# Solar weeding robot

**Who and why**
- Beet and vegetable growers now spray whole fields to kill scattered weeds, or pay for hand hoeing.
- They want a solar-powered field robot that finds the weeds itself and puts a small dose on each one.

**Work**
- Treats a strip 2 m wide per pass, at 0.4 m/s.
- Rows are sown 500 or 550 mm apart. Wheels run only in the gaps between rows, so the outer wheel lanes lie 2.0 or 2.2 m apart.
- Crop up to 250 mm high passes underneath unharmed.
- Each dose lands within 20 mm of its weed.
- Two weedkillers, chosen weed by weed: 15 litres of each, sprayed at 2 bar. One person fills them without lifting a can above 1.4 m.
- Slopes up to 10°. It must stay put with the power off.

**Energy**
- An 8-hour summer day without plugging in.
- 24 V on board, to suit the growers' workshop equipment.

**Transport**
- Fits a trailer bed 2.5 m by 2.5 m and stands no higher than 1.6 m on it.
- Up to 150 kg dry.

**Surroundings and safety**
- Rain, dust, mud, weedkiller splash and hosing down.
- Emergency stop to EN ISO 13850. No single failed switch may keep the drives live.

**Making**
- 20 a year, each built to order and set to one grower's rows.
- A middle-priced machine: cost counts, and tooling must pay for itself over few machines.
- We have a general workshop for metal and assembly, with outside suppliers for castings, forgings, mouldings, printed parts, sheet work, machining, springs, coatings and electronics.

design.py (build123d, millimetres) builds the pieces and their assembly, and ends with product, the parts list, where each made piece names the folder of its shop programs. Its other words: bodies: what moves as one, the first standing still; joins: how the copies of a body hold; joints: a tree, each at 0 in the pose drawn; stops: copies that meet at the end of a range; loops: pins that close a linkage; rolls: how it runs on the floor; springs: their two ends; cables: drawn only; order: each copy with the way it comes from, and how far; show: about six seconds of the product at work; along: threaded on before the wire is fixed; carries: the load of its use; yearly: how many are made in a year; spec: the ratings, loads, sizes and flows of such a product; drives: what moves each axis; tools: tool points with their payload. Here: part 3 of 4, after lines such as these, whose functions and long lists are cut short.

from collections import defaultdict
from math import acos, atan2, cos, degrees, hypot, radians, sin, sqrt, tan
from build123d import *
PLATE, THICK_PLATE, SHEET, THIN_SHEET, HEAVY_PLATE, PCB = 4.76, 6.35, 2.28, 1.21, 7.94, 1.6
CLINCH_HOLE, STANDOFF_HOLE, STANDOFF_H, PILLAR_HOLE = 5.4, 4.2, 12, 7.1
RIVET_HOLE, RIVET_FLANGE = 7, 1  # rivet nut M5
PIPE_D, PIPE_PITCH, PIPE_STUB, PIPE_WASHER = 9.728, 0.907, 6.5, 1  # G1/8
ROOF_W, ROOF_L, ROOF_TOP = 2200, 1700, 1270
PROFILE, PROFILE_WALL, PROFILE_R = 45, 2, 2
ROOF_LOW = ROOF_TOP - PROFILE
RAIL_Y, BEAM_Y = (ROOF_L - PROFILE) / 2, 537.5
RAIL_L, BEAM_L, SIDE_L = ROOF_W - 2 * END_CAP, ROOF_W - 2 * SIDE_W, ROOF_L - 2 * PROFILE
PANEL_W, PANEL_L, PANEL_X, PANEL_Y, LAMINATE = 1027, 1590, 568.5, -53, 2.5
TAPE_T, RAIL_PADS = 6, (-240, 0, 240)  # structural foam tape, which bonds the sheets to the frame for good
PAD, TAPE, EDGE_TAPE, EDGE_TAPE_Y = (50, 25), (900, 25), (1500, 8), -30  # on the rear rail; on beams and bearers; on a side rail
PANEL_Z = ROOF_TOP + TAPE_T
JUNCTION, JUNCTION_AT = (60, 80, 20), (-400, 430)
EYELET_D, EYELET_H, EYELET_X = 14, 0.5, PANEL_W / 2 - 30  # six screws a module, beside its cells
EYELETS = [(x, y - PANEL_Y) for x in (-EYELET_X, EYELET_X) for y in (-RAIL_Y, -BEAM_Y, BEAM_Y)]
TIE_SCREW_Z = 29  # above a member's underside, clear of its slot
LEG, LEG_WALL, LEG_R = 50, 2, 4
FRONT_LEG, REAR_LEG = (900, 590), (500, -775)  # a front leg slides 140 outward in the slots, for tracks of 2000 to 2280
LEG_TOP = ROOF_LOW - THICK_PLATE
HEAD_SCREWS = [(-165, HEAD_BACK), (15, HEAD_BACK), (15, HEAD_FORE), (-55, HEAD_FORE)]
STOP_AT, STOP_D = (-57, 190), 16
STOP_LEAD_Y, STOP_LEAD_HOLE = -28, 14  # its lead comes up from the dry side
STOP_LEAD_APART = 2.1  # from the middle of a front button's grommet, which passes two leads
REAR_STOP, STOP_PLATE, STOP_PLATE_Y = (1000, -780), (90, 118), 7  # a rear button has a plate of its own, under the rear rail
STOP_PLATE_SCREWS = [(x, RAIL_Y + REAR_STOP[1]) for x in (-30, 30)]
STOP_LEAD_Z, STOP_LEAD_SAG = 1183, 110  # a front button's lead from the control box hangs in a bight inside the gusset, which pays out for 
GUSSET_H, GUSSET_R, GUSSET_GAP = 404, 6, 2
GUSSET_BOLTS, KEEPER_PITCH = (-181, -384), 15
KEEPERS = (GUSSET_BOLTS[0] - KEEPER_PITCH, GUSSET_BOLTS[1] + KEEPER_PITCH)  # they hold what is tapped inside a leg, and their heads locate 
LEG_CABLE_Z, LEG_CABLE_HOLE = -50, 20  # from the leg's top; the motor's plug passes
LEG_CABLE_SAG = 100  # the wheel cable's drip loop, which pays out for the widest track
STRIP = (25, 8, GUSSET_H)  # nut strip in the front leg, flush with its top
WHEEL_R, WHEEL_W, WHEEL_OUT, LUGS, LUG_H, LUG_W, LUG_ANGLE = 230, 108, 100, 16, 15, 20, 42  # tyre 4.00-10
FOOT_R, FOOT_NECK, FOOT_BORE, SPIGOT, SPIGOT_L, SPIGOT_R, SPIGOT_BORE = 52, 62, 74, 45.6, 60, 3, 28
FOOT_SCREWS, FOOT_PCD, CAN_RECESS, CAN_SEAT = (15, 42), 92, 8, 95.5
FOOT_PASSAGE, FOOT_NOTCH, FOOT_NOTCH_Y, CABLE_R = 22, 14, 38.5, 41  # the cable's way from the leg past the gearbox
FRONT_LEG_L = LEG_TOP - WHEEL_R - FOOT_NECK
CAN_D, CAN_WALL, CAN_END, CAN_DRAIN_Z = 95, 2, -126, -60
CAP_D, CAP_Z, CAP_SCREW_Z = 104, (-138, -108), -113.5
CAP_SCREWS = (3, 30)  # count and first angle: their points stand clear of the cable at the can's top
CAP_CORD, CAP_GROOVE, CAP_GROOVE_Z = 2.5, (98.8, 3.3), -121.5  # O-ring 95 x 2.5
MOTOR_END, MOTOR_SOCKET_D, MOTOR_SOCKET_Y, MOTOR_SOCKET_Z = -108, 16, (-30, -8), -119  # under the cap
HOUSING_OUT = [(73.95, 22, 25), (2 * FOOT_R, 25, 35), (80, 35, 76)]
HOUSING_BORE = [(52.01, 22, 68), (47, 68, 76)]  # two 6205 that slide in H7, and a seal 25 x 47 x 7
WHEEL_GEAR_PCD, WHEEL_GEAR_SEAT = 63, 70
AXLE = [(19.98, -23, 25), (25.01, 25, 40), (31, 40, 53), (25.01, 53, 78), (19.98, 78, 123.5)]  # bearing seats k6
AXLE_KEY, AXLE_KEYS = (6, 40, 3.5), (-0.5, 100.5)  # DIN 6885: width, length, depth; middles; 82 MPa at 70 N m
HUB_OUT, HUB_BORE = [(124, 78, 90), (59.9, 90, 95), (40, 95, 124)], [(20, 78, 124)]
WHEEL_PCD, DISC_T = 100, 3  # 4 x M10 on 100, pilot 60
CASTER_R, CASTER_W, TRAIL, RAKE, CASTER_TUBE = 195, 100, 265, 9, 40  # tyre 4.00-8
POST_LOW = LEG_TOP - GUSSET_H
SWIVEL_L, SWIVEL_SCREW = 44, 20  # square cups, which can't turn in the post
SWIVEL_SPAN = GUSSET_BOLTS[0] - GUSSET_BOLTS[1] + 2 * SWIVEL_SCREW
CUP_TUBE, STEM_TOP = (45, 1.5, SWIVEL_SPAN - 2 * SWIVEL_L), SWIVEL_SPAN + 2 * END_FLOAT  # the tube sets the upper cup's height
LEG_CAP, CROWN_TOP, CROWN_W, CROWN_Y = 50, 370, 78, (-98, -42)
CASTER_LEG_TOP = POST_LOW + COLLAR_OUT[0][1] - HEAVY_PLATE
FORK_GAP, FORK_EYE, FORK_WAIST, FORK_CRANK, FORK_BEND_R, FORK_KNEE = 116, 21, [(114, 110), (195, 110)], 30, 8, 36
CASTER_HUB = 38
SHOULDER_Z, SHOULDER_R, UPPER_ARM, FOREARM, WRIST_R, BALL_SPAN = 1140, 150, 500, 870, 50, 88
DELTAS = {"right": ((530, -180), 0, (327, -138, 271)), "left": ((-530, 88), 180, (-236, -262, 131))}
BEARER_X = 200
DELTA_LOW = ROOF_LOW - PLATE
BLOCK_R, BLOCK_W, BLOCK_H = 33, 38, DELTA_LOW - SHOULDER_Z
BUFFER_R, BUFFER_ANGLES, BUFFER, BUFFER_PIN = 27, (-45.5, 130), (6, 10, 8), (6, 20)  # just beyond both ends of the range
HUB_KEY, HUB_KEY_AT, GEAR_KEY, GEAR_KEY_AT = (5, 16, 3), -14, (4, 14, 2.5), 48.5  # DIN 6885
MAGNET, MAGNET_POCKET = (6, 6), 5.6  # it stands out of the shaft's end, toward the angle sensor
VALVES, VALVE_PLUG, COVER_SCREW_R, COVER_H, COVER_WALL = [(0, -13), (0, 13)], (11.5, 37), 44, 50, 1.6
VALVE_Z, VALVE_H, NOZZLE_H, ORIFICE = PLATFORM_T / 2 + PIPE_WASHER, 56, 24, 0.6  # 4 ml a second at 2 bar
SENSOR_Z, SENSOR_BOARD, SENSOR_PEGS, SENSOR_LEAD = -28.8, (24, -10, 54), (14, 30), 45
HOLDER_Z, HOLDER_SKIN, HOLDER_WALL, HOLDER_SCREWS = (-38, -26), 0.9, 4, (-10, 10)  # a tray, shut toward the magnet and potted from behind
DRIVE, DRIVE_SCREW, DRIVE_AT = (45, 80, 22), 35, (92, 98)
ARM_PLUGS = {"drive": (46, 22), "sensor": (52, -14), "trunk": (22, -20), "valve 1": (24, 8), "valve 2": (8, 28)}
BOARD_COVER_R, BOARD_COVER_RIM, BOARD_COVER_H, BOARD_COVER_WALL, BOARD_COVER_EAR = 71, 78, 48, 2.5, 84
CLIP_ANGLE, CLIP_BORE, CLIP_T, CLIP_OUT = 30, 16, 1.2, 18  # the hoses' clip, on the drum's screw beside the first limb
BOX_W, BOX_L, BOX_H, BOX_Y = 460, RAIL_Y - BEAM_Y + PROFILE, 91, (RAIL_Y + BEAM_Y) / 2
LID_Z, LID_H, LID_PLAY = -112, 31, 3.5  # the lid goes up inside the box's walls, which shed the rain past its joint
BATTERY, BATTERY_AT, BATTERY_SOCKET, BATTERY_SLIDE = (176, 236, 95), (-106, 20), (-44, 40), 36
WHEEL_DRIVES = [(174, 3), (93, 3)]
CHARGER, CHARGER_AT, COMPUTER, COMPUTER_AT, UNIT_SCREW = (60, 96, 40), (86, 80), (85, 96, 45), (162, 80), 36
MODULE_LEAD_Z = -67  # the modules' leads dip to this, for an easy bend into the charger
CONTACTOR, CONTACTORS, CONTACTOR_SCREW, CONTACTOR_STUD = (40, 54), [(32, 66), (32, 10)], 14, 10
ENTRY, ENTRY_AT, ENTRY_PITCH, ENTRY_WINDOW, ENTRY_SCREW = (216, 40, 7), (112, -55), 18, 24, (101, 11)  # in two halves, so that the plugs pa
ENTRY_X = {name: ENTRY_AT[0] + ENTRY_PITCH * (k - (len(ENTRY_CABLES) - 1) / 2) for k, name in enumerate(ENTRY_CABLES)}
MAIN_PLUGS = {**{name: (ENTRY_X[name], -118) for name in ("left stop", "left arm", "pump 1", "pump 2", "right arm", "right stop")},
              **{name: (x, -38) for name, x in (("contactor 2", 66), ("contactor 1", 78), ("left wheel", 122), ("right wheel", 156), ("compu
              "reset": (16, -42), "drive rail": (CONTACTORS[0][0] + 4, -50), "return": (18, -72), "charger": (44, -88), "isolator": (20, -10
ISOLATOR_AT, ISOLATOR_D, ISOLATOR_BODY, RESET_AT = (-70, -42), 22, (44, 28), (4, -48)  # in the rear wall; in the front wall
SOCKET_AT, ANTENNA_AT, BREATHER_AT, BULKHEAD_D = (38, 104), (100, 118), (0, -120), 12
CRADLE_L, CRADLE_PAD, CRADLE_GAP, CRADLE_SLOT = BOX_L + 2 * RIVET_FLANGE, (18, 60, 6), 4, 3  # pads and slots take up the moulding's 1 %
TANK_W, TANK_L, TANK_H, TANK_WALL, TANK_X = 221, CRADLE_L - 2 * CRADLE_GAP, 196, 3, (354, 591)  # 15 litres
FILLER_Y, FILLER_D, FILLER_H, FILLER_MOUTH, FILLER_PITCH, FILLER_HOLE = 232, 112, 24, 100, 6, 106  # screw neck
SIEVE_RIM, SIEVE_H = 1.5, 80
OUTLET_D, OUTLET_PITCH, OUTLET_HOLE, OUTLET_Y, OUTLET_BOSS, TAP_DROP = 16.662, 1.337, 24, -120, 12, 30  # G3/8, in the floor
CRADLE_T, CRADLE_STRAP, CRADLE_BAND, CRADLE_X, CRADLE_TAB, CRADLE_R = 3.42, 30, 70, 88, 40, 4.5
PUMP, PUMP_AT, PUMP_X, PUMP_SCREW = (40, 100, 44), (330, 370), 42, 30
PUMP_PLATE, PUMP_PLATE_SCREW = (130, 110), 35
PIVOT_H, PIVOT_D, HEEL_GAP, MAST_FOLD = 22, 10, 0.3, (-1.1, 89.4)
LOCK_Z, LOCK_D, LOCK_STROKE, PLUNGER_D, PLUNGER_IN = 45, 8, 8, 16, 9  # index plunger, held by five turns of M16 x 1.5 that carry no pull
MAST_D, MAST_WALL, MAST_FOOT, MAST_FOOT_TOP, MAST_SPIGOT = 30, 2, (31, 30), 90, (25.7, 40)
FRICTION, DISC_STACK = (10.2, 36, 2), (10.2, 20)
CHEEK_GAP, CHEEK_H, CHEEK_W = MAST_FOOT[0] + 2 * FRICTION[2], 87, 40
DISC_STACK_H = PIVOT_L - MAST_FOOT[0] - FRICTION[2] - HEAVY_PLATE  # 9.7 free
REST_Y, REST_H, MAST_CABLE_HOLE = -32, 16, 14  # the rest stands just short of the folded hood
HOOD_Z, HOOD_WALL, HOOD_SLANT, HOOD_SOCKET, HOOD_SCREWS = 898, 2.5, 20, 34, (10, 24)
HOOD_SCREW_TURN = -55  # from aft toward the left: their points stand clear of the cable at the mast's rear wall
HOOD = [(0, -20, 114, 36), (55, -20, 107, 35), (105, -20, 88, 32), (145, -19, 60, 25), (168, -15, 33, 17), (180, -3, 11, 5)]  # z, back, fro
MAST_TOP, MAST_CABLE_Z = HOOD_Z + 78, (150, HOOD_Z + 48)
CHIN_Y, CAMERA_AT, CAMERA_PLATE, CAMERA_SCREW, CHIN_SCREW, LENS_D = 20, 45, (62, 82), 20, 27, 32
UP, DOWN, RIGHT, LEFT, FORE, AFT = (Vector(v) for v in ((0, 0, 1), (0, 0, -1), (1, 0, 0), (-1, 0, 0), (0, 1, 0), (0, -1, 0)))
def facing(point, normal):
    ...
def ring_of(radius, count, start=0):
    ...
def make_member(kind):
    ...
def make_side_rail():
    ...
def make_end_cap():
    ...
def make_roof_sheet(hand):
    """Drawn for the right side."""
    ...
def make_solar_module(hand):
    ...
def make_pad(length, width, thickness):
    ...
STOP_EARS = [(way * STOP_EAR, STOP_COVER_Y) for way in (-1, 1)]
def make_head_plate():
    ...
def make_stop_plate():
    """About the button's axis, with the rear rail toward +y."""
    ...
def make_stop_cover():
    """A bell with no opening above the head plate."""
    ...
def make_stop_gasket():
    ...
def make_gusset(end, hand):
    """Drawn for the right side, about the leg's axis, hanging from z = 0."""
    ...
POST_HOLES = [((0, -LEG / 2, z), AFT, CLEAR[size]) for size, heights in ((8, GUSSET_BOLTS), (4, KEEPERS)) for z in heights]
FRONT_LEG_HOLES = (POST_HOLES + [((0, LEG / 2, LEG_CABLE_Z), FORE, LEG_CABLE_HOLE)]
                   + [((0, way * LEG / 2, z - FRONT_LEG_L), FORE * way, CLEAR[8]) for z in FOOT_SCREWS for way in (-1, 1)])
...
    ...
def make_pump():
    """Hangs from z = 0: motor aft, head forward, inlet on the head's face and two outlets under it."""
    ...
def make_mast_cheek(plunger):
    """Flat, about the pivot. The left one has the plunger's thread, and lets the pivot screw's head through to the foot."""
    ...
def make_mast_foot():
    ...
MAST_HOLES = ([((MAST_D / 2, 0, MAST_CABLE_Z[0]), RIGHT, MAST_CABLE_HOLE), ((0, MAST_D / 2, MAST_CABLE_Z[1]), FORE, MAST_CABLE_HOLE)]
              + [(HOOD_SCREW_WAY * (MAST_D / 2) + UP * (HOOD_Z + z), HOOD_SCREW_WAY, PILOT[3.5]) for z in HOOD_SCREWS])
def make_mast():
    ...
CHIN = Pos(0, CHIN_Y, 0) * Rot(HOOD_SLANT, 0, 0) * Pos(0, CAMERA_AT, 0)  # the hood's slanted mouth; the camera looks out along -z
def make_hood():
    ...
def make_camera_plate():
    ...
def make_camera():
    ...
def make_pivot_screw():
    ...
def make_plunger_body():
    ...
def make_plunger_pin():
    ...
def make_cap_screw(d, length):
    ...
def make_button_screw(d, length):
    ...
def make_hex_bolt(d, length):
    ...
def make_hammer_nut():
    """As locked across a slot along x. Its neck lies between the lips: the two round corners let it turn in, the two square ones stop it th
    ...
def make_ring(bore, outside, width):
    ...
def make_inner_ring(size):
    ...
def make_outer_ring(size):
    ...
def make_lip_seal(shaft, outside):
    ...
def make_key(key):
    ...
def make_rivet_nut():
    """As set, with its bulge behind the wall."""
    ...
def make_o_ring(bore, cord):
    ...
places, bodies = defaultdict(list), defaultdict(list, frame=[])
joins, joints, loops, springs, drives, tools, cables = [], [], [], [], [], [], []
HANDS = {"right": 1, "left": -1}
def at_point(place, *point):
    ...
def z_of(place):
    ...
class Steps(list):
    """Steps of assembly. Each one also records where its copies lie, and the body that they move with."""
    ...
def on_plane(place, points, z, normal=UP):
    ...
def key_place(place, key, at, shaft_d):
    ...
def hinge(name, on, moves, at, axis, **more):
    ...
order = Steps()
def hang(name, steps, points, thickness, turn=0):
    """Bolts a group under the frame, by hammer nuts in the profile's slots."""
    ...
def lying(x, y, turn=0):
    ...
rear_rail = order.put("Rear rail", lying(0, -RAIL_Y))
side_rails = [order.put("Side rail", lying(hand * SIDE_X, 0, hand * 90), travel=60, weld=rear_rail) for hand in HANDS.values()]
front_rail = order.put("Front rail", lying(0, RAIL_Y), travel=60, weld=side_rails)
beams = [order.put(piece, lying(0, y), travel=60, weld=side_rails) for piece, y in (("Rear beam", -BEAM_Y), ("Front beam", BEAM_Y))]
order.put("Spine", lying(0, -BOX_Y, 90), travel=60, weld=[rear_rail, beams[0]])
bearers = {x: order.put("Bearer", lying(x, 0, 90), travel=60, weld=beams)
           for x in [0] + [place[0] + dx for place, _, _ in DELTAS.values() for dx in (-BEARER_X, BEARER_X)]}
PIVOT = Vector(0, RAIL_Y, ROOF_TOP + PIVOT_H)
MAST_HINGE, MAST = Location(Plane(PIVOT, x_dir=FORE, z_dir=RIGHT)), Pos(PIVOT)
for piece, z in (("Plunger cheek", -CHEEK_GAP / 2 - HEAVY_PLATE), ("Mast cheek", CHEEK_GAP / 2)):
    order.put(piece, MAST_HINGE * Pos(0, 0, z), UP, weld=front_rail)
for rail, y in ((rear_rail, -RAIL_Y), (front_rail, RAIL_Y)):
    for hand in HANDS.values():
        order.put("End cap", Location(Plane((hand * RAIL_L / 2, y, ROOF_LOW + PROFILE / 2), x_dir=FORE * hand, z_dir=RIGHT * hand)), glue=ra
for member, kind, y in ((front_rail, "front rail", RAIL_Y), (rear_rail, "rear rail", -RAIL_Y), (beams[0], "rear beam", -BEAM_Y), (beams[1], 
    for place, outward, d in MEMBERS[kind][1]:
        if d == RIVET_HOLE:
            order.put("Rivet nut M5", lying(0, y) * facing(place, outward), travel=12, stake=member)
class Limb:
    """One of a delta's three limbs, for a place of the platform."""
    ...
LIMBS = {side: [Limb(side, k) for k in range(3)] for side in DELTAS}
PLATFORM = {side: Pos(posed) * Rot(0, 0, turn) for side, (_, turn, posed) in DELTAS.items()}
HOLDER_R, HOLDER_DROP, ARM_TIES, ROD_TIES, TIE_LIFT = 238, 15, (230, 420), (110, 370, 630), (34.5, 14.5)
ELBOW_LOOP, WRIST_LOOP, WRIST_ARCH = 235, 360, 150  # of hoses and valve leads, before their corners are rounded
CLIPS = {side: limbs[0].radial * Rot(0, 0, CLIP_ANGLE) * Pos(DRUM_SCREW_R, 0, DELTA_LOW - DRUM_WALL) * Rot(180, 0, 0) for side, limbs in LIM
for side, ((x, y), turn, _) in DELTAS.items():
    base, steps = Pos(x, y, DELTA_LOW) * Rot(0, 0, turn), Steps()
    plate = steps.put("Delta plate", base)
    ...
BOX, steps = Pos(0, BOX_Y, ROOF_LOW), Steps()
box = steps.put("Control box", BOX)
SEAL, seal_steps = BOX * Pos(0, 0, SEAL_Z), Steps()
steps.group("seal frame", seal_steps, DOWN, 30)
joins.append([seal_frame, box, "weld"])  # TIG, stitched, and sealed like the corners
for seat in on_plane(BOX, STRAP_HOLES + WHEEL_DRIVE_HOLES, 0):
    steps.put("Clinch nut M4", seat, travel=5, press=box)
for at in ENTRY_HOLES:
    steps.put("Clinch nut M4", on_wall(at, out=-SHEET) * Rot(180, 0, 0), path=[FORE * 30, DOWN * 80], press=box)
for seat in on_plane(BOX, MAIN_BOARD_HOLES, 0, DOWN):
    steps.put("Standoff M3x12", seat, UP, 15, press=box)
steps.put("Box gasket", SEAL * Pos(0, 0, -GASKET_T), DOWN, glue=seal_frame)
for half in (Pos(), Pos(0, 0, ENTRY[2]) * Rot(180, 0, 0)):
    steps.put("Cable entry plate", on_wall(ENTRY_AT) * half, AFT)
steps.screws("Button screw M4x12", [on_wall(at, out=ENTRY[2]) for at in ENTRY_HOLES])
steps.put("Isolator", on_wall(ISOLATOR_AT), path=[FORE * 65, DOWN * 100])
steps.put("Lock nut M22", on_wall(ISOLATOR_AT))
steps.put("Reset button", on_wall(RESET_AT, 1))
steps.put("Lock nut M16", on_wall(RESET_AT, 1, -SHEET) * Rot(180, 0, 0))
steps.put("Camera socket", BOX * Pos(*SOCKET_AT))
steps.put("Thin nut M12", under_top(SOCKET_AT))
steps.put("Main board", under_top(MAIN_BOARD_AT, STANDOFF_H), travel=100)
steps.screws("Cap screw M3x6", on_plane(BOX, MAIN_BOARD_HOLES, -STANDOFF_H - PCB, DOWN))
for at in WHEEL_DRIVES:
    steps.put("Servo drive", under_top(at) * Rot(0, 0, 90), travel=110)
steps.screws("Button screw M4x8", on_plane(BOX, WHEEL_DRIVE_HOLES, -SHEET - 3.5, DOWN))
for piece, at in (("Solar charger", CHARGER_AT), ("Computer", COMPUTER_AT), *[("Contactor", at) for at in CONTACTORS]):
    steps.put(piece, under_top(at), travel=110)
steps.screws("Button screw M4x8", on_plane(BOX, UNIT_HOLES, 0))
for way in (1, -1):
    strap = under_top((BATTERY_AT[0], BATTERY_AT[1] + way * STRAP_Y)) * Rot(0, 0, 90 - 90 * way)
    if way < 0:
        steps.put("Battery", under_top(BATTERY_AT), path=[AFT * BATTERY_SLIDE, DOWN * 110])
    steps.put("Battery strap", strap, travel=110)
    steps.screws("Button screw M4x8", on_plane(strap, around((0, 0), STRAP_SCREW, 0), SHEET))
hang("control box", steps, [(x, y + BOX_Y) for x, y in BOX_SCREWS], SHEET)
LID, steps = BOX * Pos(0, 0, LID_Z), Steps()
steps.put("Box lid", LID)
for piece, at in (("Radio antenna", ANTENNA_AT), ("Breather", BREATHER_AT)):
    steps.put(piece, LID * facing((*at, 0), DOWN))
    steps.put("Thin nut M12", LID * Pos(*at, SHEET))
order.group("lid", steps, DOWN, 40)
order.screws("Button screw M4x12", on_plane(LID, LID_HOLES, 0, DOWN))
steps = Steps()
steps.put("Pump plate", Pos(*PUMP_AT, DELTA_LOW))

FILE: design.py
PUMPS = [Pos(PUMP_AT[0] + dx, PUMP_AT[1], DELTA_LOW) for dx in (-PUMP_X, PUMP_X)]
for place in PUMPS:
    steps.put("Pump", place, DOWN)
    steps.screws("Button screw M4x12", on_plane(place, around((0, 0), 0, PUMP_SCREW), PLATE))
hang("pumps", steps, around(PUMP_AT, 0, PUMP_PLATE_SCREW), PLATE, 90)
TANKS = [Pos(x, BOX_Y, ROOF_LOW) for x in TANK_X]
for piece, place in zip(("Broadleaf tank", "Grass tank"), TANKS):
    steps = Steps()
    tank = steps.put(piece, place)
    floor = place * Location(Plane((0, OUTLET_Y, -TANK_H), x_dir=RIGHT, z_dir=DOWN))
    for fitting, seat in (("Filler neck", place * Pos(0, FILLER_Y, 0)), ("Outlet boss", floor)):
        steps.put(fitting, seat, travel=10, weld=tank)  # spin welded
    steps.put("Tank outlet", floor * Pos(0, 0, OUTLET_BOSS))
    steps.put("Filler sieve", place * Pos(0, FILLER_Y, FILLER_H), travel=SIEVE_H + 5)
    steps.put("Tank cap", place * Pos(0, FILLER_Y, 0))
    order.group(piece.lower(), steps, DOWN, 80)
    steps = Steps()
    cradle = steps.put("Tank cradle", place)
    for way in (-1, 1):
        pads = [Plane((x, way * CRADLE_L / 2, -TANK_H / 2), x_dir=RIGHT, z_dir=AFT * way) for x in (-CRADLE_X, CRADLE_X)]
        for pad in [*pads, Plane((way * (TANK_W / 2 + CRADLE_GAP), 0, CRADLE_TAB - TANK_H - 13), x_dir=UP, z_dir=LEFT * way)]:
            steps.put("Cradle pad", place * Location(pad), travel=10, glue=cradle)
    order.group(f"{piece.lower()} cradle", steps, DOWN, 250)  # pushed up until the tank bears on beam and rail
    for way in (-1, 1):
        seats = [place * facing((x, way * (CRADLE_L / 2 + CRADLE_T), TIE_SCREW_Z), FORE * way) for x in (-CRADLE_X, CRADLE_X)]
        order.screws("Washer M5", seats, travel=5)
        order.screws("Button screw M5x16", [seat * Pos(0, 0, 1) for seat in seats])


# ---- Legs
def add_stop(steps, plate, button, grommet):
    """A stop button under a plate, with the cover over its back."""
    steps.put("Stop button", button * Rot(180, 0, 0))
    steps.put("Lock nut M16", button * Pos(0, 0, THICK_PLATE))
    steps.put(grommet, button * facing((0, STOP_LEAD_Y, 0), DOWN), travel=15, snap=plate)
    steps.put("Stop gasket", button * Pos(0, 0, THICK_PLATE), glue=plate)
    steps.put("Stop cover", button * Pos(0, 0, THICK_PLATE))
    steps.screws("Tapping screw 3.5x19", on_plane(button, STOP_EARS, 0, DOWN))


def hang_head(side, end, top):
    steps, hand = Steps(), HANDS[side]
    plate = steps.put("Head plate", top if hand > 0 else top * Pos(0, 0, THICK_PLATE) * Rot(0, 180, 0))
    steps.put(f"{side.title()} {end} gusset", top, DOWN, weld=plate)  # TIG, stitched
    if end == "front":
        add_stop(steps, plate, top * Pos(hand * STOP_AT[0], STOP_AT[1], 0), "Twin grommet")
    hang(f"{side} {end} head", steps, [(top.position.X + hand * x, top.position.Y + y) for x, y in HEAD_SCREWS], THICK_PLATE)


def bolt_leg(name, steps, top, hand):
    steps.screws("Button screw M4x8", [top * facing((0, -LEG / 2, z), AFT) for z in KEEPERS], "frame")
    order.group(name, steps, path=[FORE * 3, LEFT * (60 * hand)])
    order.screws("Button screw M8x16", [top * facing((0, -LEG / 2 - PLATE, z), AFT) for z in GUSSET_BOLTS])


wheels, WHEEL_DRIVE = [], {}
for side, hand in HANDS.items():
    top, body, out = Pos(hand * FRONT_LEG[0], FRONT_LEG[1], LEG_TOP), f"{side} wheel", RIGHT * hand
    place = WHEEL_DRIVE[side] = Location(Plane((hand * FRONT_LEG[0], FRONT_LEG[1], WHEEL_R), x_dir=FORE * hand, z_dir=out))
    hang_head(side, "front", top)
    axle_steps = Steps(body)
    axle = axle_steps.put("Drive axle", place)
    for z, way in ((AXLE[1][1], -1), (AXLE[3][1], 1)):  # pressed on by their inner rings; the outer rings then slide into the housing
        axle_steps.bearing(6205, place * Pos(0, 0, z), out * way, 80, (body, axle), ("frame", None))
    axle_steps.put("Key 6x40", key_place(place, AXLE_KEY, AXLE_KEYS[0], 20), press=axle)
    hub_steps = Steps()
    housing = hub_steps.put("Hub housing", place)
    hub_steps.group(f"{side} axle", axle_steps, -out, 110)
    motor = hub_steps.unit([("Wheel gearmotor", place, "frame"), ("Wheel gear output", place, body)], -out, 55)
    hub_steps.screws("Cap screw M5x60", on_plane(place, ring_of(WHEEL_GEAR_PCD / 2, 4), WHEEL_GEAR_SEAT))
    hub_steps.put("Shaft seal 25", place * Pos(0, 0, HOUSING_BORE[1][1] + 7) * Rot(180, 0, 0), out, 60, press=housing)
    steps = Steps()
    foot = steps.put("Leg foot", place)
    steps.put("Motor can", place, -out, glue=foot)
    steps.group(f"{side} hub", hub_steps, out, 160)
    steps.screws("Cap screw M6x20", on_plane(place, ring_of(FOOT_PCD / 2, 4, 45), HOUSING_OUT[1][2]))
    steps.put("Key 6x40", key_place(place, AXLE_KEY, AXLE_KEYS[1], 20), body=body, press=axle)
    steps.put("Wheel hub", place, travel=50, body=body)
    steps.put("Hub washer", place * Pos(0, 0, HUB_OUT[-1][2]), body=body)
    steps.put("Lock washer M8", place * Pos(0, 0, HUB_OUT[-1][2] + 2), body=body)
    steps.screws("Hex bolt M8x16", [place * Pos(0, 0, HUB_OUT[-1][2] + 4)], body)
    cap_steps = Steps()
    cap = cap_steps.put("Motor cap", place)
    cap_steps.put("O-ring 95x2.5", place * Pos(0, 0, CAP_GROOVE_Z), travel=20, press=cap)
    steps.group(f"{side} motor cap", cap_steps, -out, 40)
    for x, y in ring_of(CAP_D / 2 - 2, *CAP_SCREWS):
        steps.screws("Tapping screw 3.5x9.5", [place * facing((x, y, CAP_SCREW_Z), (x, y, 0))])
    leg = steps.put("Front leg", top, travel=70)
    for way in (-1, 1):
        steps.screws("Button screw M8x12", [top * facing((0, way * LEG / 2, z - FRONT_LEG_L), FORE * way) for z in FOOT_SCREWS])
    steps.put("Nut strip", top * Pos(0, LEG_WALL + (STRIP[1] - LEG) / 2, 0), travel=420)
    steps.put("Leg grommet", top * facing((0, LEG / 2, LEG_CABLE_Z), FORE), travel=10, snap=leg)
    bolt_leg(f"{side} front leg", steps, top, hand)
    centre = at_point(place, 0, 0, WHEEL_OUT)
    _, tyre = order.unit([("Drive rim", place * Pos(0, 0, WHEEL_OUT), body), ("Drive tyre", Pos(centre) * Rot(0, 90, 0), body)], out, 80)
    order.screws("Hex bolt M10x16", on_plane(place, ring_of(WHEEL_PCD / 2, 4, 45), HUB_OUT[0][2] + DISC_T), body)
    hinge(body, "frame", body, centre, RIGHT)
    # 150 W motor, 0.5 N m rated and 0.71 at the drive's limit, through 140:1 at 70 %; the drives brake with half of that at most.
    # The spring brakes, 2 x 0.3 N m, give 365 N, and 520 N with the gears' friction: they hold on 13 degrees, and with full tanks the casters lift only at about 630 N.
    drives.append({"joint": body, "by": motor, "rated": 49, "peak": 70, "speed": 128, "brake": True})
    wheels.append([body, tyre])

for side, hand in HANDS.items():
    floor, body, wheel = Pos(hand * REAR_LEG[0], REAR_LEG[1], 0), f"{side} caster", f"{side} caster wheel"
    top, swivel = floor * Pos(0, 0, LEG_TOP), floor * Pos(0, 0, POST_LOW)
    hub = floor * Location(Plane((0, -TRAIL, CASTER_R), x_dir=FORE, z_dir=RIGHT))
    hang_head(side, "rear", top)
    button, steps = Pos(hand * REAR_STOP[0], REAR_STOP[1], LEG_TOP) * Rot(0, 0, 180), Steps()
    add_stop(steps, steps.put("Stop plate", button), button, "Long grommet")
    hang(f"{side} rear stop", steps, [(hand * REAR_STOP[0] + dx, -RAIL_Y) for dx, _ in STOP_PLATE_SCREWS], THICK_PLATE)
    steps = Steps(body)  # MAG welded up to the stem
    crown = steps.put("Fork crown", floor * Pos(0, sum(CROWN_Y) / 2, CROWN_TOP - HEAVY_PLATE))
    for name, way in HANDS.items():
        steps.put(f"{name.title()} fork arm", hub * Pos(0, 0, way * FORK_GAP / 2), DOWN, weld=crown)
    leg = steps.put("Caster leg", floor * Pos(0, 0, CASTER_LEG_TOP) * Rot(-RAKE, 0, 0), weld=crown)
    stem_steps = Steps(body)
    cap = stem_steps.put("Leg cap", floor * Pos(0, 0, CASTER_LEG_TOP))
    stem_steps.put("Caster stem", swivel, weld=cap)  # from below
    steps.group(f"{side} stem", stem_steps, UP, 30)
    joins.append([cap, leg, "weld"])
    steps.put("Stem collar", swivel, travel=290)
    wheel_steps = Steps(body)
    rim, tyre = wheel_steps.unit([("Caster rim", hub, wheel), ("Caster tyre", hub, wheel)], UP, 10)
    for z, way in ((-CASTER_HUB, LEFT), (CASTER_HUB - 12, RIGHT)):
        wheel_steps.bearing(6004, hub * Pos(0, 0, z), way, 20, (body, None), (wheel, rim))
    wheel_steps.put("Caster axle", hub, travel=110)
    for way in (-1, 1):
        wheel_steps.put("Axle spacer", hub * facing((0, 0, way * CASTER_HUB), UP * way))
    steps.group(wheel, wheel_steps, AFT, 230)
    for way in (-1, 1):
        steps.screws("Button screw M10x20", [hub * facing((0, 0, way * (FORK_GAP / 2 + THICK_PLATE)), UP * way)])
    for name, place in (("lower", swivel), ("upper", swivel * Pos(0, 0, SWIVEL_SPAN) * Rot(0, 180, 0))):
        cup_steps = Steps()
        cup = cup_steps.put("Swivel cup", place)
        cup_steps.bearing(6805, place, -z_of(place), 15, (body, None), ("frame", cup))
        if name == "upper":
            steps.put("Cup tube", swivel * Pos(0, 0, SWIVEL_L), travel=240, body="frame")
        steps.group(f"{side} {name} swivel bearing", cup_steps, UP, 280)
    steps.put("Washer M14", swivel * Pos(0, 0, STEM_TOP))
    steps.put("Lock nut M14", swivel * Pos(0, 0, STEM_TOP + 2.5))
    steps.put("Rear post", top, travel=280, body="frame")
    bolt_leg(f"{side} rear leg", steps, top, hand)
    hinge(f"{side} swivel", "frame", body, at_point(swivel, 0, 0, SWIVEL_SPAN / 2), UP)
    hinge(wheel, body, wheel, hub.position, RIGHT)
    wheels.append([wheel, tyre])

# ---- Mast
HOOD_AT, steps = MAST * Pos(0, 0, HOOD_Z), Steps("mast")
mast_foot = steps.put("Mast foot", MAST_HINGE)
mast = steps.put("Mast", MAST, travel=50, glue=mast_foot)
steps.put("Satellite receiver", MAST * Pos(0, 0, MAST_TOP), glue=mast)  # in silicone, which can be cut free
steps.put("Hood", HOOD_AT, travel=150)
for piece, (place, outward, _) in zip(("Mast grommet", "Grommet"), MAST_HOLES):
    steps.put(piece, MAST * facing(place, outward), travel=10, snap=mast)

steps.screws("Tapping screw 3.5x9.5", [HOOD_AT * Rot(0, 0, HOOD_SCREW_TURN) * facing((0, HOOD[0][1] + 2, z), AFT) for z in HOOD_SCREWS])
camera_steps, chin = Steps("mast"), HOOD_AT * CHIN
camera_steps.put("Camera plate", chin)
camera_steps.put("Camera", chin)
camera_steps.screws("Cap screw M3x6", on_plane(chin, around((0, 0), 0, CAMERA_SCREW + 2), -SHEET, DOWN))
steps.group("camera", camera_steps, -z_of(chin), 75)
steps.screws("Tapping screw 2.9x9.5", on_plane(chin, around((0, 0), CHIN_SCREW, 0), -SHEET, DOWN))
steps.put("Friction washer", MAST_HINGE * Pos(0, 0, MAST_FOOT[0] / 2), travel=10, glue=mast_foot)
order.group("mast", steps, UP, 100)
outside = CHEEK_GAP / 2 + HEAVY_PLATE
order.put("Pivot screw", MAST_HINGE * facing((0, 0, -MAST_FOOT[0] / 2), DOWN), travel=80)
for piece, z in (("Disc springs", 0), ("Hub washer", DISC_STACK_H), ("Lock nut M8", DISC_STACK_H + 2)):
    order.put(piece, MAST_HINGE * Pos(0, 0, outside + z), travel=25)
plunger = MAST_HINGE * facing((0, LOCK_Z, -outside), DOWN)
_, lock_pin = order.unit([("Plunger body", plunger, "frame"), ("Plunger pin", plunger, "mast pin")], LEFT, 20)
rest = order.put("Mast rest", facing((0, REST_Y, ROOF_TOP), DOWN), UP, glue=bearers[0])
joints.append({"name": "mast pin", "type": "slide", "on": "frame", "moves": "mast pin", "at": plunger.position, "axis": LEFT, "range": [0, LOCK_STROKE]})
hinge("mast fold", "frame", "mast", PIVOT, RIGHT, range=MAST_FOLD, after={"mast pin": LOCK_STROKE}, holds_by=[lock_pin, mast_foot])
stops = [{"joint": "mast fold", "at": MAST_FOLD[0], "between": [mast_foot, front_rail]}, {"joint": "mast fold", "at": MAST_FOLD[1], "between": [mast, rest]}]

# ---- Cable holders, and the solar modules last
RUN_Y, RUN_Z, RIGHT_RUN_Y, LEFT_RUN_Y, LEFT_BEARER = BEAM_Y - PROFILE, ROOF_LOW - HOLDER_DROP, 220, -290, DELTAS["left"][0][0] + BEARER_X
across = ([(-x, BEAM_Y, beams[1]) for x in (320, 620)] + [(x, RUN_Y, bearers[x]) for x in bearers if x > 0]
          + [(x, y, bearers[x]) for x, y in ((PUMP_AT[0], RIGHT_RUN_Y), (LEFT_BEARER, LEFT_RUN_Y))])
for holders, turn in ((across, 90), ([(0, y, bearers[0]) for y in (130, -50)], 0)):
    for x, y, member in holders:
        order.put("Cable holder", Pos(x, y, ROOF_LOW) * Rot(180, 0, turn), travel=10, glue=member)
for hand in HANDS.values():
    for y in (400, 0, -400):  # on the side rail's inner face, for the rear stop button's lead
        inner_face = Location(Plane((hand * BEAM_L / 2, y, ROOF_LOW + PROFILE / 2), x_dir=UP, z_dir=LEFT * hand))
        order.put("Cable holder", inner_face, travel=10, glue=side_rails[hand < 0])
for side, hand in HANDS.items():
    place, steps = Pos(hand * PANEL_X, PANEL_Y, PANEL_Z), Steps()
    seats = ([("Roof pad", lying(hand * (PANEL_X + dx), -RAIL_Y), rear_rail) for dx in RAIL_PADS]
             + [("Roof tape", lying(x, 0, 90), bearers[x]) for x in bearers if x * hand > 0]
             + [("Roof tape", lying(hand * PANEL_X, y), beam) for y, beam in zip((-BEAM_Y, BEAM_Y), beams)]
             + [("Edge tape", lying(hand * (PANEL_X + (PANEL_W - EDGE_TAPE[1]) / 2), EDGE_TAPE_Y, 90), side_rails[hand < 0])])
    tapes = [order.put(piece, seat * Pos(0, 0, PROFILE), travel=10, glue=member) for piece, seat, member in seats]
    order.screws("Clamp spacer", on_plane(place, EYELETS, RIVET_FLANGE - TAPE_T), travel=10)
    sheet = steps.put(f"{side.title()} roof sheet", place)
    steps.put(f"{side.title()} solar module", place * Pos(0, 0, THIN_SHEET), glue=sheet)  # glued flat on the sheet
    order.group(f"{side} roof", steps, UP, 40)
    joins.extend([tape, sheet, "glue"] for tape in tapes)
    order.screws("Button screw M5x20", on_plane(place, EYELETS, THIN_SHEET + LAMINATE + EYELET_H))


# ======== Cables and hoses
# Sun, 2 x 190 W at 36 V, 5.3 A each: module leads (2 x 2.5 mm2) to the tracking charger, and from it 15 A through the main board's 20 A fuse to the isolator.
# Battery, 25.6 V 30 Ah, 60 A, with its own 60 A fuse: a red lead to the isolator, which cuts sun and battery alike, and a black one to the main board (10 mm2).
# Computer, 24 V fused at 2 A: it feeds camera, satellite receiver and radio with 5 V by USB. Logic, 3.3 V: a converter on the main board.
#   The mast's cable has eight cores, a USB link each for camera (0.6 A) and receiver (0.2 A); the receiver's lead branches off in the camera's plug.
# Drive rail, 24 V, 53 A with every motor at its peak torque and speed: behind two 100 A contactors in series (10 mm2).
#   Each contactor has a stop channel of its own: all four stop buttons in series (cables "left stop", "right stop", each with a second lead
#     from the front button to the rear one, joined under the front one's cover), then a relay that holds itself.
#   Only the reset button sets that relay, and only through the other contactor's mirror contact, so one welded contactor keeps the other open.
#   The controller then charges the rail through 15 ohm, and closes the contactors once it is up.
#   Wheels, 2 x 11 A peak, fused at 15 A on the main board, on two 9 A contacts a pole (2.5 mm2): a servo drive each in the box,
#     and one hybrid cable down each leg for motor, brake, Hall sensors and encoder.
#   Arms, 2 x 15 A peak, fused at 20 A on the main board, on three contacts a pole (4 mm2), with CAN: cables "left arm", "right arm". Each arm board makes its own 3.3 V.
#     Shoulders, 6 x 5 A peak from the rail (8 A in the windings), each fused at 7.5 A: a servo drive beside each motor, with brake, Hall sensors and encoder.
#     Angle sensors, 3.3 V 15 mA, on SPI; valves, 4 x 0.2 A, on the arm boards' switches, by a lead each along one limb.
#   Pumps, 2 x 0.6 A: the main board's switches. It reads their pressure switches, and so finds an empty tank.
#   Brakes open by the drives' brake outputs; they and the valves close when the rail drops.
# Each product runs from its tank's tap, strainer and coupling by a hose 6 x 4 to its pump, and by one hose to each arm's valve and nozzle.
# Every lead is laid with its plugs on: the entry plate is split, the grommets are slit, and their holes pass the plugs.
def line(d, *nodes, finish="black rubber", bend=6):
    """A cable through corner points, bent round each at so many diameters where there is room. A node is a point on the frame, or (body, point)."""
    nodes = [(n[0], Vector(n[1])) if isinstance(n, tuple) and isinstance(n[0], str) else ("frame", Vector(n)) for n in nodes]
    legs = [b - a for (_, a), (_, b) in zip(nodes, nodes[1:])]
    ways = [leg.normalized() for leg in legs]
    half = [0] + [tan(radians(a.get_angle(b)) / 2) for a, b in zip(ways, ways[1:])] + [0]
    through = [[*nodes[0], ways[0]]]
    for k in range(1, len(legs)):
        radius = min(bend * d, *((legs[j].length - 2) / (half[j] + half[j + 1] + 1e-9) for j in (k - 1, k)))
        body, corner = nodes[k]
        if half[k] * radius < 1:
            through.append([body, corner, ways[k]])
        else:
            through += [[body, corner - ways[k - 1] * (half[k] * radius), ways[k - 1]], [body, corner + ways[k] * (half[k] * radius), ways[k]]]
    cables.append({"d": d, "finish": finish, "through": through + [[*nodes[-1], ways[-1]]]})


def in_box(*points):
    return [at_point(BOX, *point) for point in points]


BOARD_FACE, ENTRY_Z = -STANDOFF_H - PCB, ROOF_LOW + ENTRY_AT[1]


def from_plug(name, drop=ENTRY_AT[1]):
    return in_box((*MAIN_PLUGS[name], BOARD_FACE), (*MAIN_PLUGS[name], drop))


def leaving(name, y):
    """Out through that cable's hole in the entry plate, as far back as y."""
    return Vector(ENTRY_X[name], y, ENTRY_Z)


drive_face, unit_face, computer_face, stud_z = (-SHEET - height for height in (DRIVE[2], CHARGER[2], COMPUTER[2], CONTACTOR[1] + 6))
(x, y, z), terminal_y = (BATTERY_AT[0] + BATTERY_SOCKET[0], BATTERY_AT[1] - BATTERY[1] / 2 + 3, ISOLATOR_AT[1]), SHEET + (ISOLATOR_BODY[1] - BOX_L) / 2
line(7, *from_plug("return", -75), *in_box((MAIN_PLUGS["return"][0], -124, -75), (-60, -124, z), (x + 8, -124, z), (x + 8, y, z)))
line(7, *in_box((x - 8, y, z), (x - 8, terminal_y, z), (ISOLATOR_AT[0] - ISOLATOR_BODY[0] / 2, terminal_y, z)), finish="red rubber")
(x, first), (_, second) = CONTACTORS
line(7, *in_box((ISOLATOR_AT[0] + ISOLATOR_BODY[0] / 2, terminal_y, z), (-10, terminal_y, z), (-10, -90, stud_z), (-10, first + CONTACTOR_STUD, stud_z),
                (x - 3, first + CONTACTOR_STUD, stud_z)), finish="red rubber")
line(7, *in_box((x, first - CONTACTOR_STUD - 3, stud_z), (x, second + CONTACTOR_STUD + 3, stud_z)), finish="red rubber")
line(7, *from_plug("drive rail", stud_z), *in_box((x, second - CONTACTOR_STUD - 3, stud_z)), finish="red rubber")
line(5, *from_plug("isolator", -45), *in_box((-25, -112, -30), (ISOLATOR_AT[0], -112, -30), (ISOLATOR_AT[0], terminal_y + ISOLATOR_BODY[1] / 2, -30)), finish="red rubber")
for name, y, z in (("contactor 1", first, -50), ("contactor 2", second, -45)):
    line(4, *from_plug(name, z), *in_box((MAIN_PLUGS[name][0], y, z), (x + CONTACTOR[0] / 2, y, z)))
line(4, *from_plug("reset", RESET_AT[1]), *in_box((RESET_AT[0], -10, RESET_AT[1]), (RESET_AT[0], BOX_L / 2 - 34, RESET_AT[1])))
line(6, *from_plug("charger", -78), *in_box((70, 56, -78), (70, 56, unit_face)))
line(5, *from_plug("computer", -85), *in_box((150, 45, -85), (150, 45, computer_face)))
line(3, *in_box((*ANTENNA_AT, LID_Z + 10), (*ANTENNA_AT, -75), (150, ANTENNA_AT[1], -75), (150, ANTENNA_AT[1], computer_face)))
line(5, *in_box((*SOCKET_AT, -10), (*SOCKET_AT, -70), (150, SOCKET_AT[1], -70), (150, SOCKET_AT[1], computer_face)))
for side, hand in HANDS.items():
    right = hand > 0
    drive_x = WHEEL_DRIVES[not right][0]
    line(7, *from_plug(f"{side} wheel", -52), *in_box((drive_x - hand * 15, 14, -52), (drive_x - hand * 15, 14, drive_face)))

    def along_beam(name, dy, dz):
        """The two runs along the front beam: the wheel's cable and the stop button's."""
        outside = leaving(name, BOX_Y - BOX_L / 2 - ENTRY[2])
        if right:
            return [outside, leaving(name, RUN_Y - 22 + dy), (275, RUN_Y + dy, RUN_Z + dz), (750, RUN_Y + dy, RUN_Z + dz)]
        return [outside, leaving(name, RUN_Y - 15 + dy), (-25, RUN_Y - 10 + dy, RUN_Z + dz), (-215, RUN_Y + dy, RUN_Z + dz), (-280, BEAM_Y + dy, RUN_Z + dz), (-660, BEAM_Y + dy, RUN_Z + dz)]

    # The wheel's cable passes the gusset's window, enters the leg from a drip loop, and stays inside as far as the motor's socket.
    name, x, y, high = f"{side} wheel", hand * FRONT_LEG[0], FRONT_LEG[1], LEG_TOP + LEG_CABLE_Z
    in_foot = [(0, FOOT_NECK + SPIGOT_L, 6), (0, CABLE_R, 6), (0, CABLE_R, MOTOR_SOCKET_Z), (0, MOTOR_SOCKET_Y[1], MOTOR_SOCKET_Z)]
    line(7, *in_box((drive_x + hand * 20, -8, drive_face), (drive_x + hand * 20, -8, ENTRY_AT[1]), (ENTRY_X[name], -100, ENTRY_AT[1])), *along_beam(name, 4, -4),
         (x - hand * 55, 505, high), (x - hand * 55, y + 70, high - LEG_CABLE_SAG), (x, y + 80, high), (x, y + 2, high), (x, y + 2, high - 60),
         *[at_point(WHEEL_DRIVE[side], *point) for point in in_foot], bend=3)
    name, button_x, button_y = f"{side} stop", x + hand * STOP_AT[0], y + STOP_AT[1]

    def to_button(at_x, at_y, fore):
        """Up through the plate and to a button's back; fore: 1 at the front, -1 at the rear."""
        return [(at_x, at_y + fore * STOP_LEAD_Y, STOP_LEAD_Z), (at_x, at_y + fore * STOP_LEAD_Y, 1246), (at_x, at_y - fore * STOP_D / 2, 1246)]

    line(4, *from_plug(name), *along_beam(name, -4, -4), (x - hand * 105, 510, STOP_LEAD_Z), (x - hand * 75, y + 20, STOP_LEAD_Z - STOP_LEAD_SAG),
         *to_button(button_x - hand * STOP_LEAD_APART, button_y, 1), bend=3)
    # The rear button's lead goes back through the gusset's window, along the side rail's inner face and under the rear beam.
    rail_x, window_x, rail_z = hand * (BEAM_L / 2 - HOLDER_DROP), x - hand * 38, ROOF_LOW + PROFILE / 2
    line(4, *to_button(button_x + hand * STOP_LEAD_APART, button_y, 1)[::-1], (window_x, y + 20, STOP_LEAD_Z - 40), (window_x, 505, STOP_LEAD_Z),
         (rail_x, RUN_Y, RUN_Z), (rail_x, 440, rail_z), (rail_x, -460, rail_z), (rail_x, -500, ROOF_LOW - 5), (rail_x, -575, ROOF_LOW - 5),
         *to_button(hand * REAR_STOP[0], REAR_STOP[1], -1), bend=3)
    name, x, y = f"{side} module", hand * (PANEL_X + JUNCTION_AT[0]), PANEL_Y + JUNCTION_AT[1] + JUNCTION[1] / 2
    under_frame = [(x, y + 50, 1195)] if right else [(x, y + 50, RUN_Z), (20, y + 50, RUN_Z)]  # above the isolator's handle
    line(6, (x, y, PANEL_Z - 11), (x, y + 50, PANEL_Z - 11), *under_frame, leaving(name, y + 50),
         *in_box((ENTRY_X[name], -40, ENTRY_AT[1]), (ENTRY_X[name], 42, MODULE_LEAD_Z), (ENTRY_X[name], 42, unit_face)))
for k, place in enumerate(PUMPS):
    name, rear = f"pump {k + 1}", at_point(place, 0, -PUMP[1] / 2, -PUMP[2] / 2 - 2)
    line(4, *from_plug(name), leaving(name, 430), (220 + 10 * k, 285 - 10 * k, rear.Z), (rear.X, 285 - 10 * k, rear.Z), rear)
    barb, inlet = at_point(TANKS[k], -30, OUTLET_Y, -TANK_H - OUTLET_BOSS - TAP_DROP), at_point(place, 0, PUMP[1] / 2 + 12, -PUMP[2] / 2)
    turn = inlet.X + 30 * k
    line(6, barb, (turn, barb.Y, barb.Z), (turn, 490, barb.Z), (inlet.X, 475, inlet.Z), inlet, finish="white plastic")


def bight(start, end, toward, length):
    """The corner that gives a free loop its length."""
    chord = end - start
    return (start + end) / 2 + chord.cross(toward).cross(chord).normalized() * sqrt(length**2 - chord.length**2) / 2


def down_the_middle(aside, lift):
    """Back along the middle bearer, clear of the elbows, toward the left delta."""
    return [(x + aside, y - aside, RUN_Z + lift) for x, y in ((100, 290), (0, 180), (0, -100))]


for side, limbs in LIMBS.items():
    board_face, under_cover = ROOF_LOW + BOARD_FACE, DELTA_LOW - BOARD_COVER_H - 25
    for limb in limbs:
        def radial(*points):
            return [at_point(limb.radial, *point) for point in points]

        plug, face = ARM_PLUGS["drive"], DELTA_LOW - DRIVE[2]
        line(5, *radial((*plug, board_face), (*plug, under_cover), (DRIVE_AT[0], 80, under_cover), (DRIVE_AT[0], 80, face)), bend=4)
        line(5, *radial((DRIVE_AT[0], 116, face), (DRIVE_AT[0], 124, SHOULDER_Z), (SHOULDER_R - 29, 124, SHOULDER_Z)))
        plug, z = ARM_PLUGS["sensor"], SHOULDER_Z + SENSOR_LEAD
        line(3, *radial((*plug, board_face), (*plug, under_cover), (100, -60, under_cover), (SHOULDER_R, -60, z), (SHOULDER_R, HOLDER_Z[0] + 2, z)))
    limb, hold = limbs[0], DELTA_LOW - HOLDER_DROP
    name, arm, rod, platform = f"{side} arm", f"arm {limb.name}", f"rod {limb.name}a", f"{side} platform"
    approach = ([leaving(name, 400), (230, RIGHT_RUN_Y, RUN_Z), (400, RIGHT_RUN_Y, RUN_Z)] if side == "right" else
                [leaving(name, 470), (100, 430, 1195), *down_the_middle(0, 4), (-200, LEFT_RUN_Y, RUN_Z + 4), (DELTAS["left"][0][0], LEFT_RUN_Y, RUN_Z + 4)])
    plug, low = ARM_PLUGS["trunk"], under_cover - 15
    line(9, *from_plug(name), *approach, *radial((300, -5, hold), (222, -5, hold), (185, -17, hold), (100, -20, hold), (100, -20, low), (*plug, low), (*plug, board_face)), bend=3)

    def by_clip(out, ahead, down=0):
        """From the middle of the clip's loop; ahead is toward the limb."""
        return at_point(CLIPS[side], CLIP_OUT + out, ahead, CLIP_BORE / 2 + 2 + down)

    def down_the_limb(aside, lift, end):
        """From the clip along the arm's edge and one rod; aside and lift: the line's place in the bundle. Clip and ties grip it, and between them it hangs in
        three free loops, of at least 395 at the shoulder, 200 at the elbow and 340 at the wrist, where the whole working range asks for 316, 167 and 305."""
        edge, inner = TIE_LIFT[0] + lift, -TIE_LIFT[1] - lift
        on_arm = [at_point(limb.arm, *point) for point in ((150, 65 + aside, edge + 10), (160, aside, edge), (ARM_TIES[-1] + 25, aside, edge))]
        on_rod = [at_point(limb.cup(0, 1), aside, inner, z) for z in (ROD_TIES[0] - 30, ROD_TIES[-1] + 25)]
        sag = DOWN - limb.axis / 4 if side == "right" else limb.axis  # between the rods, or beside them where they stand steep
        over, port = (at_point(PLATFORM[side], *end[:2], z) for z in (WRIST_ARCH, end[2]))
        return [by_clip(aside, -25, -lift), by_clip(aside, 35, -lift), by_clip(aside + 25, 25 + lift, 185),
                *[(arm, point) for point in (*on_arm, bight(on_arm[-1], on_rod[0], limb.axis, ELBOW_LOOP))], *[(rod, point) for point in on_rod],
                *[(platform, point) for point in (bight(on_rod[-1], over, sag, WRIST_LOOP), over, port)]]

    for k, (place, valve) in enumerate(zip(PUMPS, VALVES)):
        aside, plug = 1.6 - 3.2 * k, ARM_PLUGS[f"valve {k + 1}"]
        to_clip = radial((*plug, board_face), (*plug, under_cover), (100, aside - 6, under_cover), (100, aside - 6, hold), (190, aside - 6, hold), (220, aside + 4, hold), (285, aside + 4, hold))
        line(3, *to_clip, by_clip(35 + aside, -25, -4), *down_the_limb(aside, 4, (VALVE_PLUG[0], valve[1], VALVE_Z + VALVE_PLUG[1])))
        outlet, aside = at_point(place, 10 * HANDS[side], PUMP[1] / 2 - 17, -PUMP[2] - 12), 3.2 - 6.4 * k
        between = [(290 + 8 * k, 200, 1185), by_clip(aside, -115, 1.5)] if side == "right" else [(190, 370, 1150 - 10 * k), *down_the_middle(8 * k - 4, -4), by_clip(aside, -75, 1.5)]
        line(6, outlet, (outlet.X, outlet.Y, 1135 - 10 * k), *between, *down_the_limb(aside, -1.5, (*valve, VALVE_Z + VALVE_H)), finish="#58c0b0 plastic", bend=4)

socket = at_point(BOX, *SOCKET_AT, 12)
low, high = MAST_CABLE_Z
in_mast = [(0, 13, high - 1.1), (0, -6, high - 1.1), (-6, 0, low), (13, 0, low), (75, 0, low)]
line(5, ("mast", at_point(chin, 0, -19.5, 40)), *[("mast", at_point(MAST, *point)) for point in in_mast], socket + UP * 70, socket)
line(2, *[("mast", at_point(MAST, *point)) for point in ((0, 0, MAST_TOP - 12), (0, 0, high + 2.6), (0, 22, high + 2.6))], ("mast", at_point(chin, 0, -19.5, 43.5)))


def reach_to(**targets):
    """The shoulders' values that bring each platform to a point."""
    return {f"shoulder {posed.name}": Limb(side, k, target).angle - posed.angle for side, target in targets.items() for k, posed in enumerate(LIMBS[side])}


show = [{"move": {"roll": 400 * (k + 1), **reach_to(right=right, left=left)}, "seconds": 1}
        for k, (right, left) in enumerate([((530, 120, 330), (-530, 100, 400)), ((780, 200, 200), (-800, 150, 150)), ((500, -150, 420), (-450, 300, 350)),
                                           ((120, -100, 180), (-700, -150, 170)), ((620, -250, 110), (-200, 200, 180)), (DELTAS["right"][2], DELTAS["left"][2])])]


def copies(piece, shape):
    return [place * shape for place in places[piece]]


if __name__ == "__main__":
    assembly = Compound(children=[
        *copies("Front rail", make_member("front rail")),  # Front rail
        *copies("Rear rail", make_member("rear rail")),  # Rear rail
        *copies("Front beam", make_member("front beam")),  # Front beam
        *copies("Rear beam", make_member("rear beam")),  # Rear beam
        *copies("Bearer", make_member("bearer")),  # Bearer
        *copies("Spine", make_member("spine")),  # Spine
        *copies("Side rail", make_side_rail()),  # Side rail
        *copies("Mast cheek", make_mast_cheek(False)),  # Mast cheek
        *copies("Plunger cheek", make_mast_cheek(True)),  # Plunger cheek
        *copies("End cap", make_end_cap()),  # End cap
        *copies("Right roof sheet", make_roof_sheet(1)),  # Right roof sheet
        *copies("Left roof sheet", make_roof_sheet(-1)),  # Left roof sheet
        *copies("Right solar module", make_solar_module(1)),  # Right solar module
        *copies("Left solar module", make_solar_module(-1)),  # Left solar module
        *copies("Roof pad", make_pad(*PAD, TAPE_T)),  # Roof pad
        *copies("Roof tape", make_pad(*TAPE, TAPE_T)),  # Roof tape
        *copies("Edge tape", make_pad(*EDGE_TAPE, TAPE_T)),  # Edge tape
        *copies("Clamp spacer", make_ring(5.3, 12, TAPE_T - RIVET_FLANGE)),  # Clamp spacer
        *copies("Rivet nut M5", make_rivet_nut()),  # Rivet nut M5
        *copies("Head plate", make_head_plate()),  # Head plate
        *copies("Stop plate", make_stop_plate()),  # Stop plate
        *copies("Stop cover", make_stop_cover()),  # Stop cover
        *copies("Stop gasket", make_stop_gasket()),  # Stop gasket
        *copies("Right front gusset", make_gusset("front", 1)),  # Right front gusset
        *copies("Left front gusset", make_gusset("front", -1)),  # Left front gusset
        *copies("Right rear gusset", make_gusset("rear", 1)),  # Right rear gusset
        *copies("Left rear gusset", make_gusset("rear", -1)),  # Left rear gusset
        *copies("Front leg", make_leg(FRONT_LEG_L, FRONT_LEG_HOLES)),  # Front leg
        *copies("Rear post", make_leg(GUSSET_H, POST_HOLES)),  # Rear post
        *copies("Nut strip", make_nut_strip()),  # Nut strip
        *copies("Leg foot", make_leg_foot()),  # Leg foot
        *copies("Hub housing", make_hub_housing()),  # Hub housing
        *copies("Drive axle", make_drive_axle()),  # Drive axle
        *copies("Wheel hub", make_wheel_hub()),  # Wheel hub
        *copies("Motor can", make_motor_can()),  # Motor can
        *copies("Motor cap", make_motor_cap()),  # Motor cap
        *copies("Wheel gearmotor", make_wheel_gearmotor()),  # Wheel gearmotor
        *copies("Wheel gear output", make_gear_output([(34, -28, 22.5)], 20, AXLE_KEY)),  # Wheel gear output
        *copies("Drive tyre", make_drive_tyre()),  # Drive tyre
        *copies("Drive rim", make_drive_rim()),  # Drive rim
        *copies("Swivel cup", make_swivel_cup()),  # Swivel cup
        *copies("Cup tube", make_cup_tube()),  # Cup tube
        *copies("Caster stem", make_caster_stem()),  # Caster stem
        *copies("Stem collar", make_stem_collar()),  # Stem collar
        *copies("Leg cap", make_leg_cap()),  # Leg cap
        *copies("Caster leg", make_caster_leg()),  # Caster leg
        *copies("Fork crown", make_fork_crown()),  # Fork crown
        *copies("Right fork arm", make_fork_arm(1)),  # Right fork arm
        *copies("Left fork arm", make_fork_arm(-1)),  # Left fork arm
        *copies("Caster axle", make_caster_axle()),  # Caster axle
        *copies("Axle spacer", make_axle_spacer()),  # Axle spacer
        *copies("Caster tyre", make_caster_tyre()),  # Caster tyre
        *copies("Caster rim", make_caster_rim()),  # Caster rim
        *copies("Delta plate", make_delta_plate()),  # Delta plate
        *copies("Drum", make_drum()),  # Drum
        *copies("Shoulder block", make_shoulder_block()),  # Shoulder block
        *copies("Shoulder shaft", make_shoulder_shaft()),  # Shoulder shaft
        *copies("Shoulder gearmotor", make_shoulder_gearmotor()),  # Shoulder gearmotor
        *copies("Shoulder gear output", make_gear_output([(24, BLOCK_W, 61)], 12, GEAR_KEY)),  # Shoulder gear output
        *copies("Arm hub", make_arm_hub()),  # Arm hub
        *copies("Arm tube", make_arm_tube()),  # Arm tube
        *copies("Elbow", make_elbow()),  # Elbow
        *copies("Ball stud", make_ball_stud()),  # Ball stud
        *copies("Ball cup", make_ball_cup()),  # Ball cup
        *copies("Rod", make_rod()),  # Rod
        *copies("Spring anchor", make_spring_anchor()),  # Spring anchor
        *copies("Rod spring", make_rod_spring()),  # Rod spring
        *copies("Platform", make_platform()),  # Platform
        *copies("Valve cover", make_valve_cover()),  # Valve cover
        *copies("Valve", make_valve()),  # Valve
        *copies("Nozzle", make_nozzle()),  # Nozzle
        *copies("Sealing washer", make_ring(10, 14, PIPE_WASHER)),  # Sealing washer
        *copies("Sensor holder", make_sensor_holder()),  # Sensor holder
        *copies("Sensor board", make_sensor_board()),  # Sensor board
        *copies("Sensor potting", make_sensor_potting()),  # Sensor potting
        *copies("Arm board", make_arm_board()),  # Arm board
        *copies("Board cover", make_board_cover()),  # Board cover
        *copies("Cover gasket", make_cover_gasket()),  # Cover gasket
        *copies("Main board", make_main_board()),  # Main board
        *copies("Servo drive", make_servo_drive()),  # Servo drive
        *copies("Control box", make_control_box()),  # Control box
        *copies("Seal frame", make_seal_frame()),  # Seal frame
        *copies("Box lid", make_box_lid()),  # Box lid
        *copies("Box gasket", make_box_gasket()),  # Box gasket
        *copies("Battery strap", make_battery_strap()),  # Battery strap
        *copies("Battery", make_battery()),  # Battery
        *copies("Contactor", make_contactor()),  # Contactor
        *copies("Solar charger", make_unit(CHARGER, UNIT_SCREW)),  # Solar charger
        *copies("Computer", make_unit(COMPUTER, UNIT_SCREW, 5)),  # Computer
        *copies("Cable entry plate", make_entry_plate()),  # Cable entry plate
        *copies("Isolator", make_isolator()),  # Isolator
        *copies("Stop button", make_stop_button()),  # Stop button
        *copies("Reset button", make_turned_unit([(STOP_D, -34, 0), (20, 0, 3), (13, 3, 4.5)])),  # Reset button
        *copies("Camera socket", make_turned_unit([(BULKHEAD_D, -10, 0), (16, 0, 3), (8, 3, 12)])),  # Camera socket
        *copies("Breather", make_turned_unit([(BULKHEAD_D, -10, 0), (18, 0, 7)], [(4, -10, 7)])),  # Breather
        *copies("Radio antenna", make_turned_unit([(BULKHEAD_D, -10, 0), (18, 0, 8), (8, 8, 70), (14, 70, 185)])),  # Radio antenna
        *copies("Broadleaf tank", make_tank()),  # Broadleaf tank
        *copies("Grass tank", make_tank()),  # Grass tank
        *copies("Filler neck", make_filler_neck()),  # Filler neck
        *copies("Tank cap", make_tank_cap()),  # Tank cap
        *copies("Filler sieve", make_filler_sieve()),  # Filler sieve
        *copies("Outlet boss", make_outlet_boss()),  # Outlet boss
        *copies("Tank outlet", make_tank_outlet()),  # Tank outlet
        *copies("Tank cradle", make_tank_cradle()),  # Tank cradle
        *copies("Cradle pad", make_pad(*CRADLE_PAD)),  # Cradle pad
        *copies("Pump plate", make_pump_plate()),  # Pump plate
        *copies("Pump", make_pump()),  # Pump
        *copies("Mast foot", make_mast_foot()),  # Mast foot
        *copies("Mast", make_mast()),  # Mast
        *copies("Hood", make_hood()),  # Hood
        *copies("Camera plate", make_camera_plate()),  # Camera plate
        *copies("Camera", make_camera()),  # Camera
        *copies("Satellite receiver", make_turned_unit([(MAST_SPIGOT[0], -12, 0), (28, 0, 50)])),  # Satellite receiver
        *copies("Plunger body", make_plunger_body()),  # Plunger body
        *copies("Plunger pin", make_plunger_pin()),  # Plunger pin

        *copies("Pivot screw", make_pivot_screw()),  # Pivot screw
        *copies("Friction washer", make_ring(*FRICTION)),  # Friction washer
        *copies("Disc springs", make_ring(*DISC_STACK, DISC_STACK_H)),  # Disc springs
        *copies("Mast rest", make_turned_unit([(17, -REST_H, -REST_H / 2), (20, -REST_H / 2, 0)])),  # Mast rest
        *copies("Bearing 6002 inner ring", make_inner_ring(6002)),  # Bearing 6002 inner ring
        *copies("Bearing 6002 outer ring", make_outer_ring(6002)),  # Bearing 6002 outer ring
        *copies("Bearing 6004 inner ring", make_inner_ring(6004)),  # Bearing 6004 inner ring
        *copies("Bearing 6004 outer ring", make_outer_ring(6004)),  # Bearing 6004 outer ring
        *copies("Bearing 6205 inner ring", make_inner_ring(6205)),  # Bearing 6205 inner ring
        *copies("Bearing 6205 outer ring", make_outer_ring(6205)),  # Bearing 6205 outer ring
        *copies("Bearing 6805 inner ring", make_inner_ring(6805)),  # Bearing 6805 inner ring
        *copies("Bearing 6805 outer ring", make_outer_ring(6805)),  # Bearing 6805 outer ring
        *copies("Shaft seal 15", make_lip_seal(15, 26)),  # Shaft seal 15
        *copies("Shaft seal 25", make_lip_seal(25, 47)),  # Shaft seal 25
        *copies("O-ring 95x2.5", make_o_ring(CAN_D, CAP_CORD)),  # O-ring 95x2.5
        *copies("Key 4x14", make_key(GEAR_KEY)),  # Key 4x14
        *copies("Key 5x16", make_key(HUB_KEY)),  # Key 5x16
        *copies("Key 6x40", make_key(AXLE_KEY)),  # Key 6x40
        *copies("Sensor magnet", make_turned_unit([(MAGNET[0], 0, MAGNET[1])])),  # Sensor magnet
        *copies("Stop pin", make_turned_unit([(BUFFER_PIN[0], 0, BUFFER_PIN[1])])),  # Stop pin
        *copies("Buffer", make_ring(BUFFER[0] - 0.4, *BUFFER[1:])),  # Buffer
        *copies("Dowel 4x12", make_turned_unit([(4, 0, 12)])),  # Dowel 4x12
        *copies("Hammer nut M8", make_hammer_nut()),  # Hammer nut M8
        *copies("Cap screw M3x6", make_cap_screw(3, 6)),  # Cap screw M3x6
        *copies("Cap screw M5x20", make_cap_screw(5, 20)),  # Cap screw M5x20
        *copies("Cap screw M5x40", make_cap_screw(5, 40)),  # Cap screw M5x40
        *copies("Cap screw M5x60", make_cap_screw(5, 60)),  # Cap screw M5x60
        *copies("Cap screw M6x16", make_cap_screw(6, 16)),  # Cap screw M6x16
        *copies("Cap screw M6x20", make_cap_screw(6, 20)),  # Cap screw M6x20
        *copies("Button screw M4x8", make_button_screw(4, 8)),  # Button screw M4x8
        *copies("Button screw M4x12", make_button_screw(4, 12)),  # Button screw M4x12
        *copies("Button screw M5x16", make_button_screw(5, 16)),  # Button screw M5x16
        *copies("Button screw M5x20", make_button_screw(5, 20)),  # Button screw M5x20
        *copies("Button screw M8x12", make_button_screw(8, 12)),  # Button screw M8x12
        *copies("Button screw M8x16", make_button_screw(8, 16)),  # Button screw M8x16
        *copies("Button screw M10x20", make_button_screw(10, 20)),  # Button screw M10x20
        *copies("Hex bolt M8x16", make_hex_bolt(8, 16)),  # Hex bolt M8x16
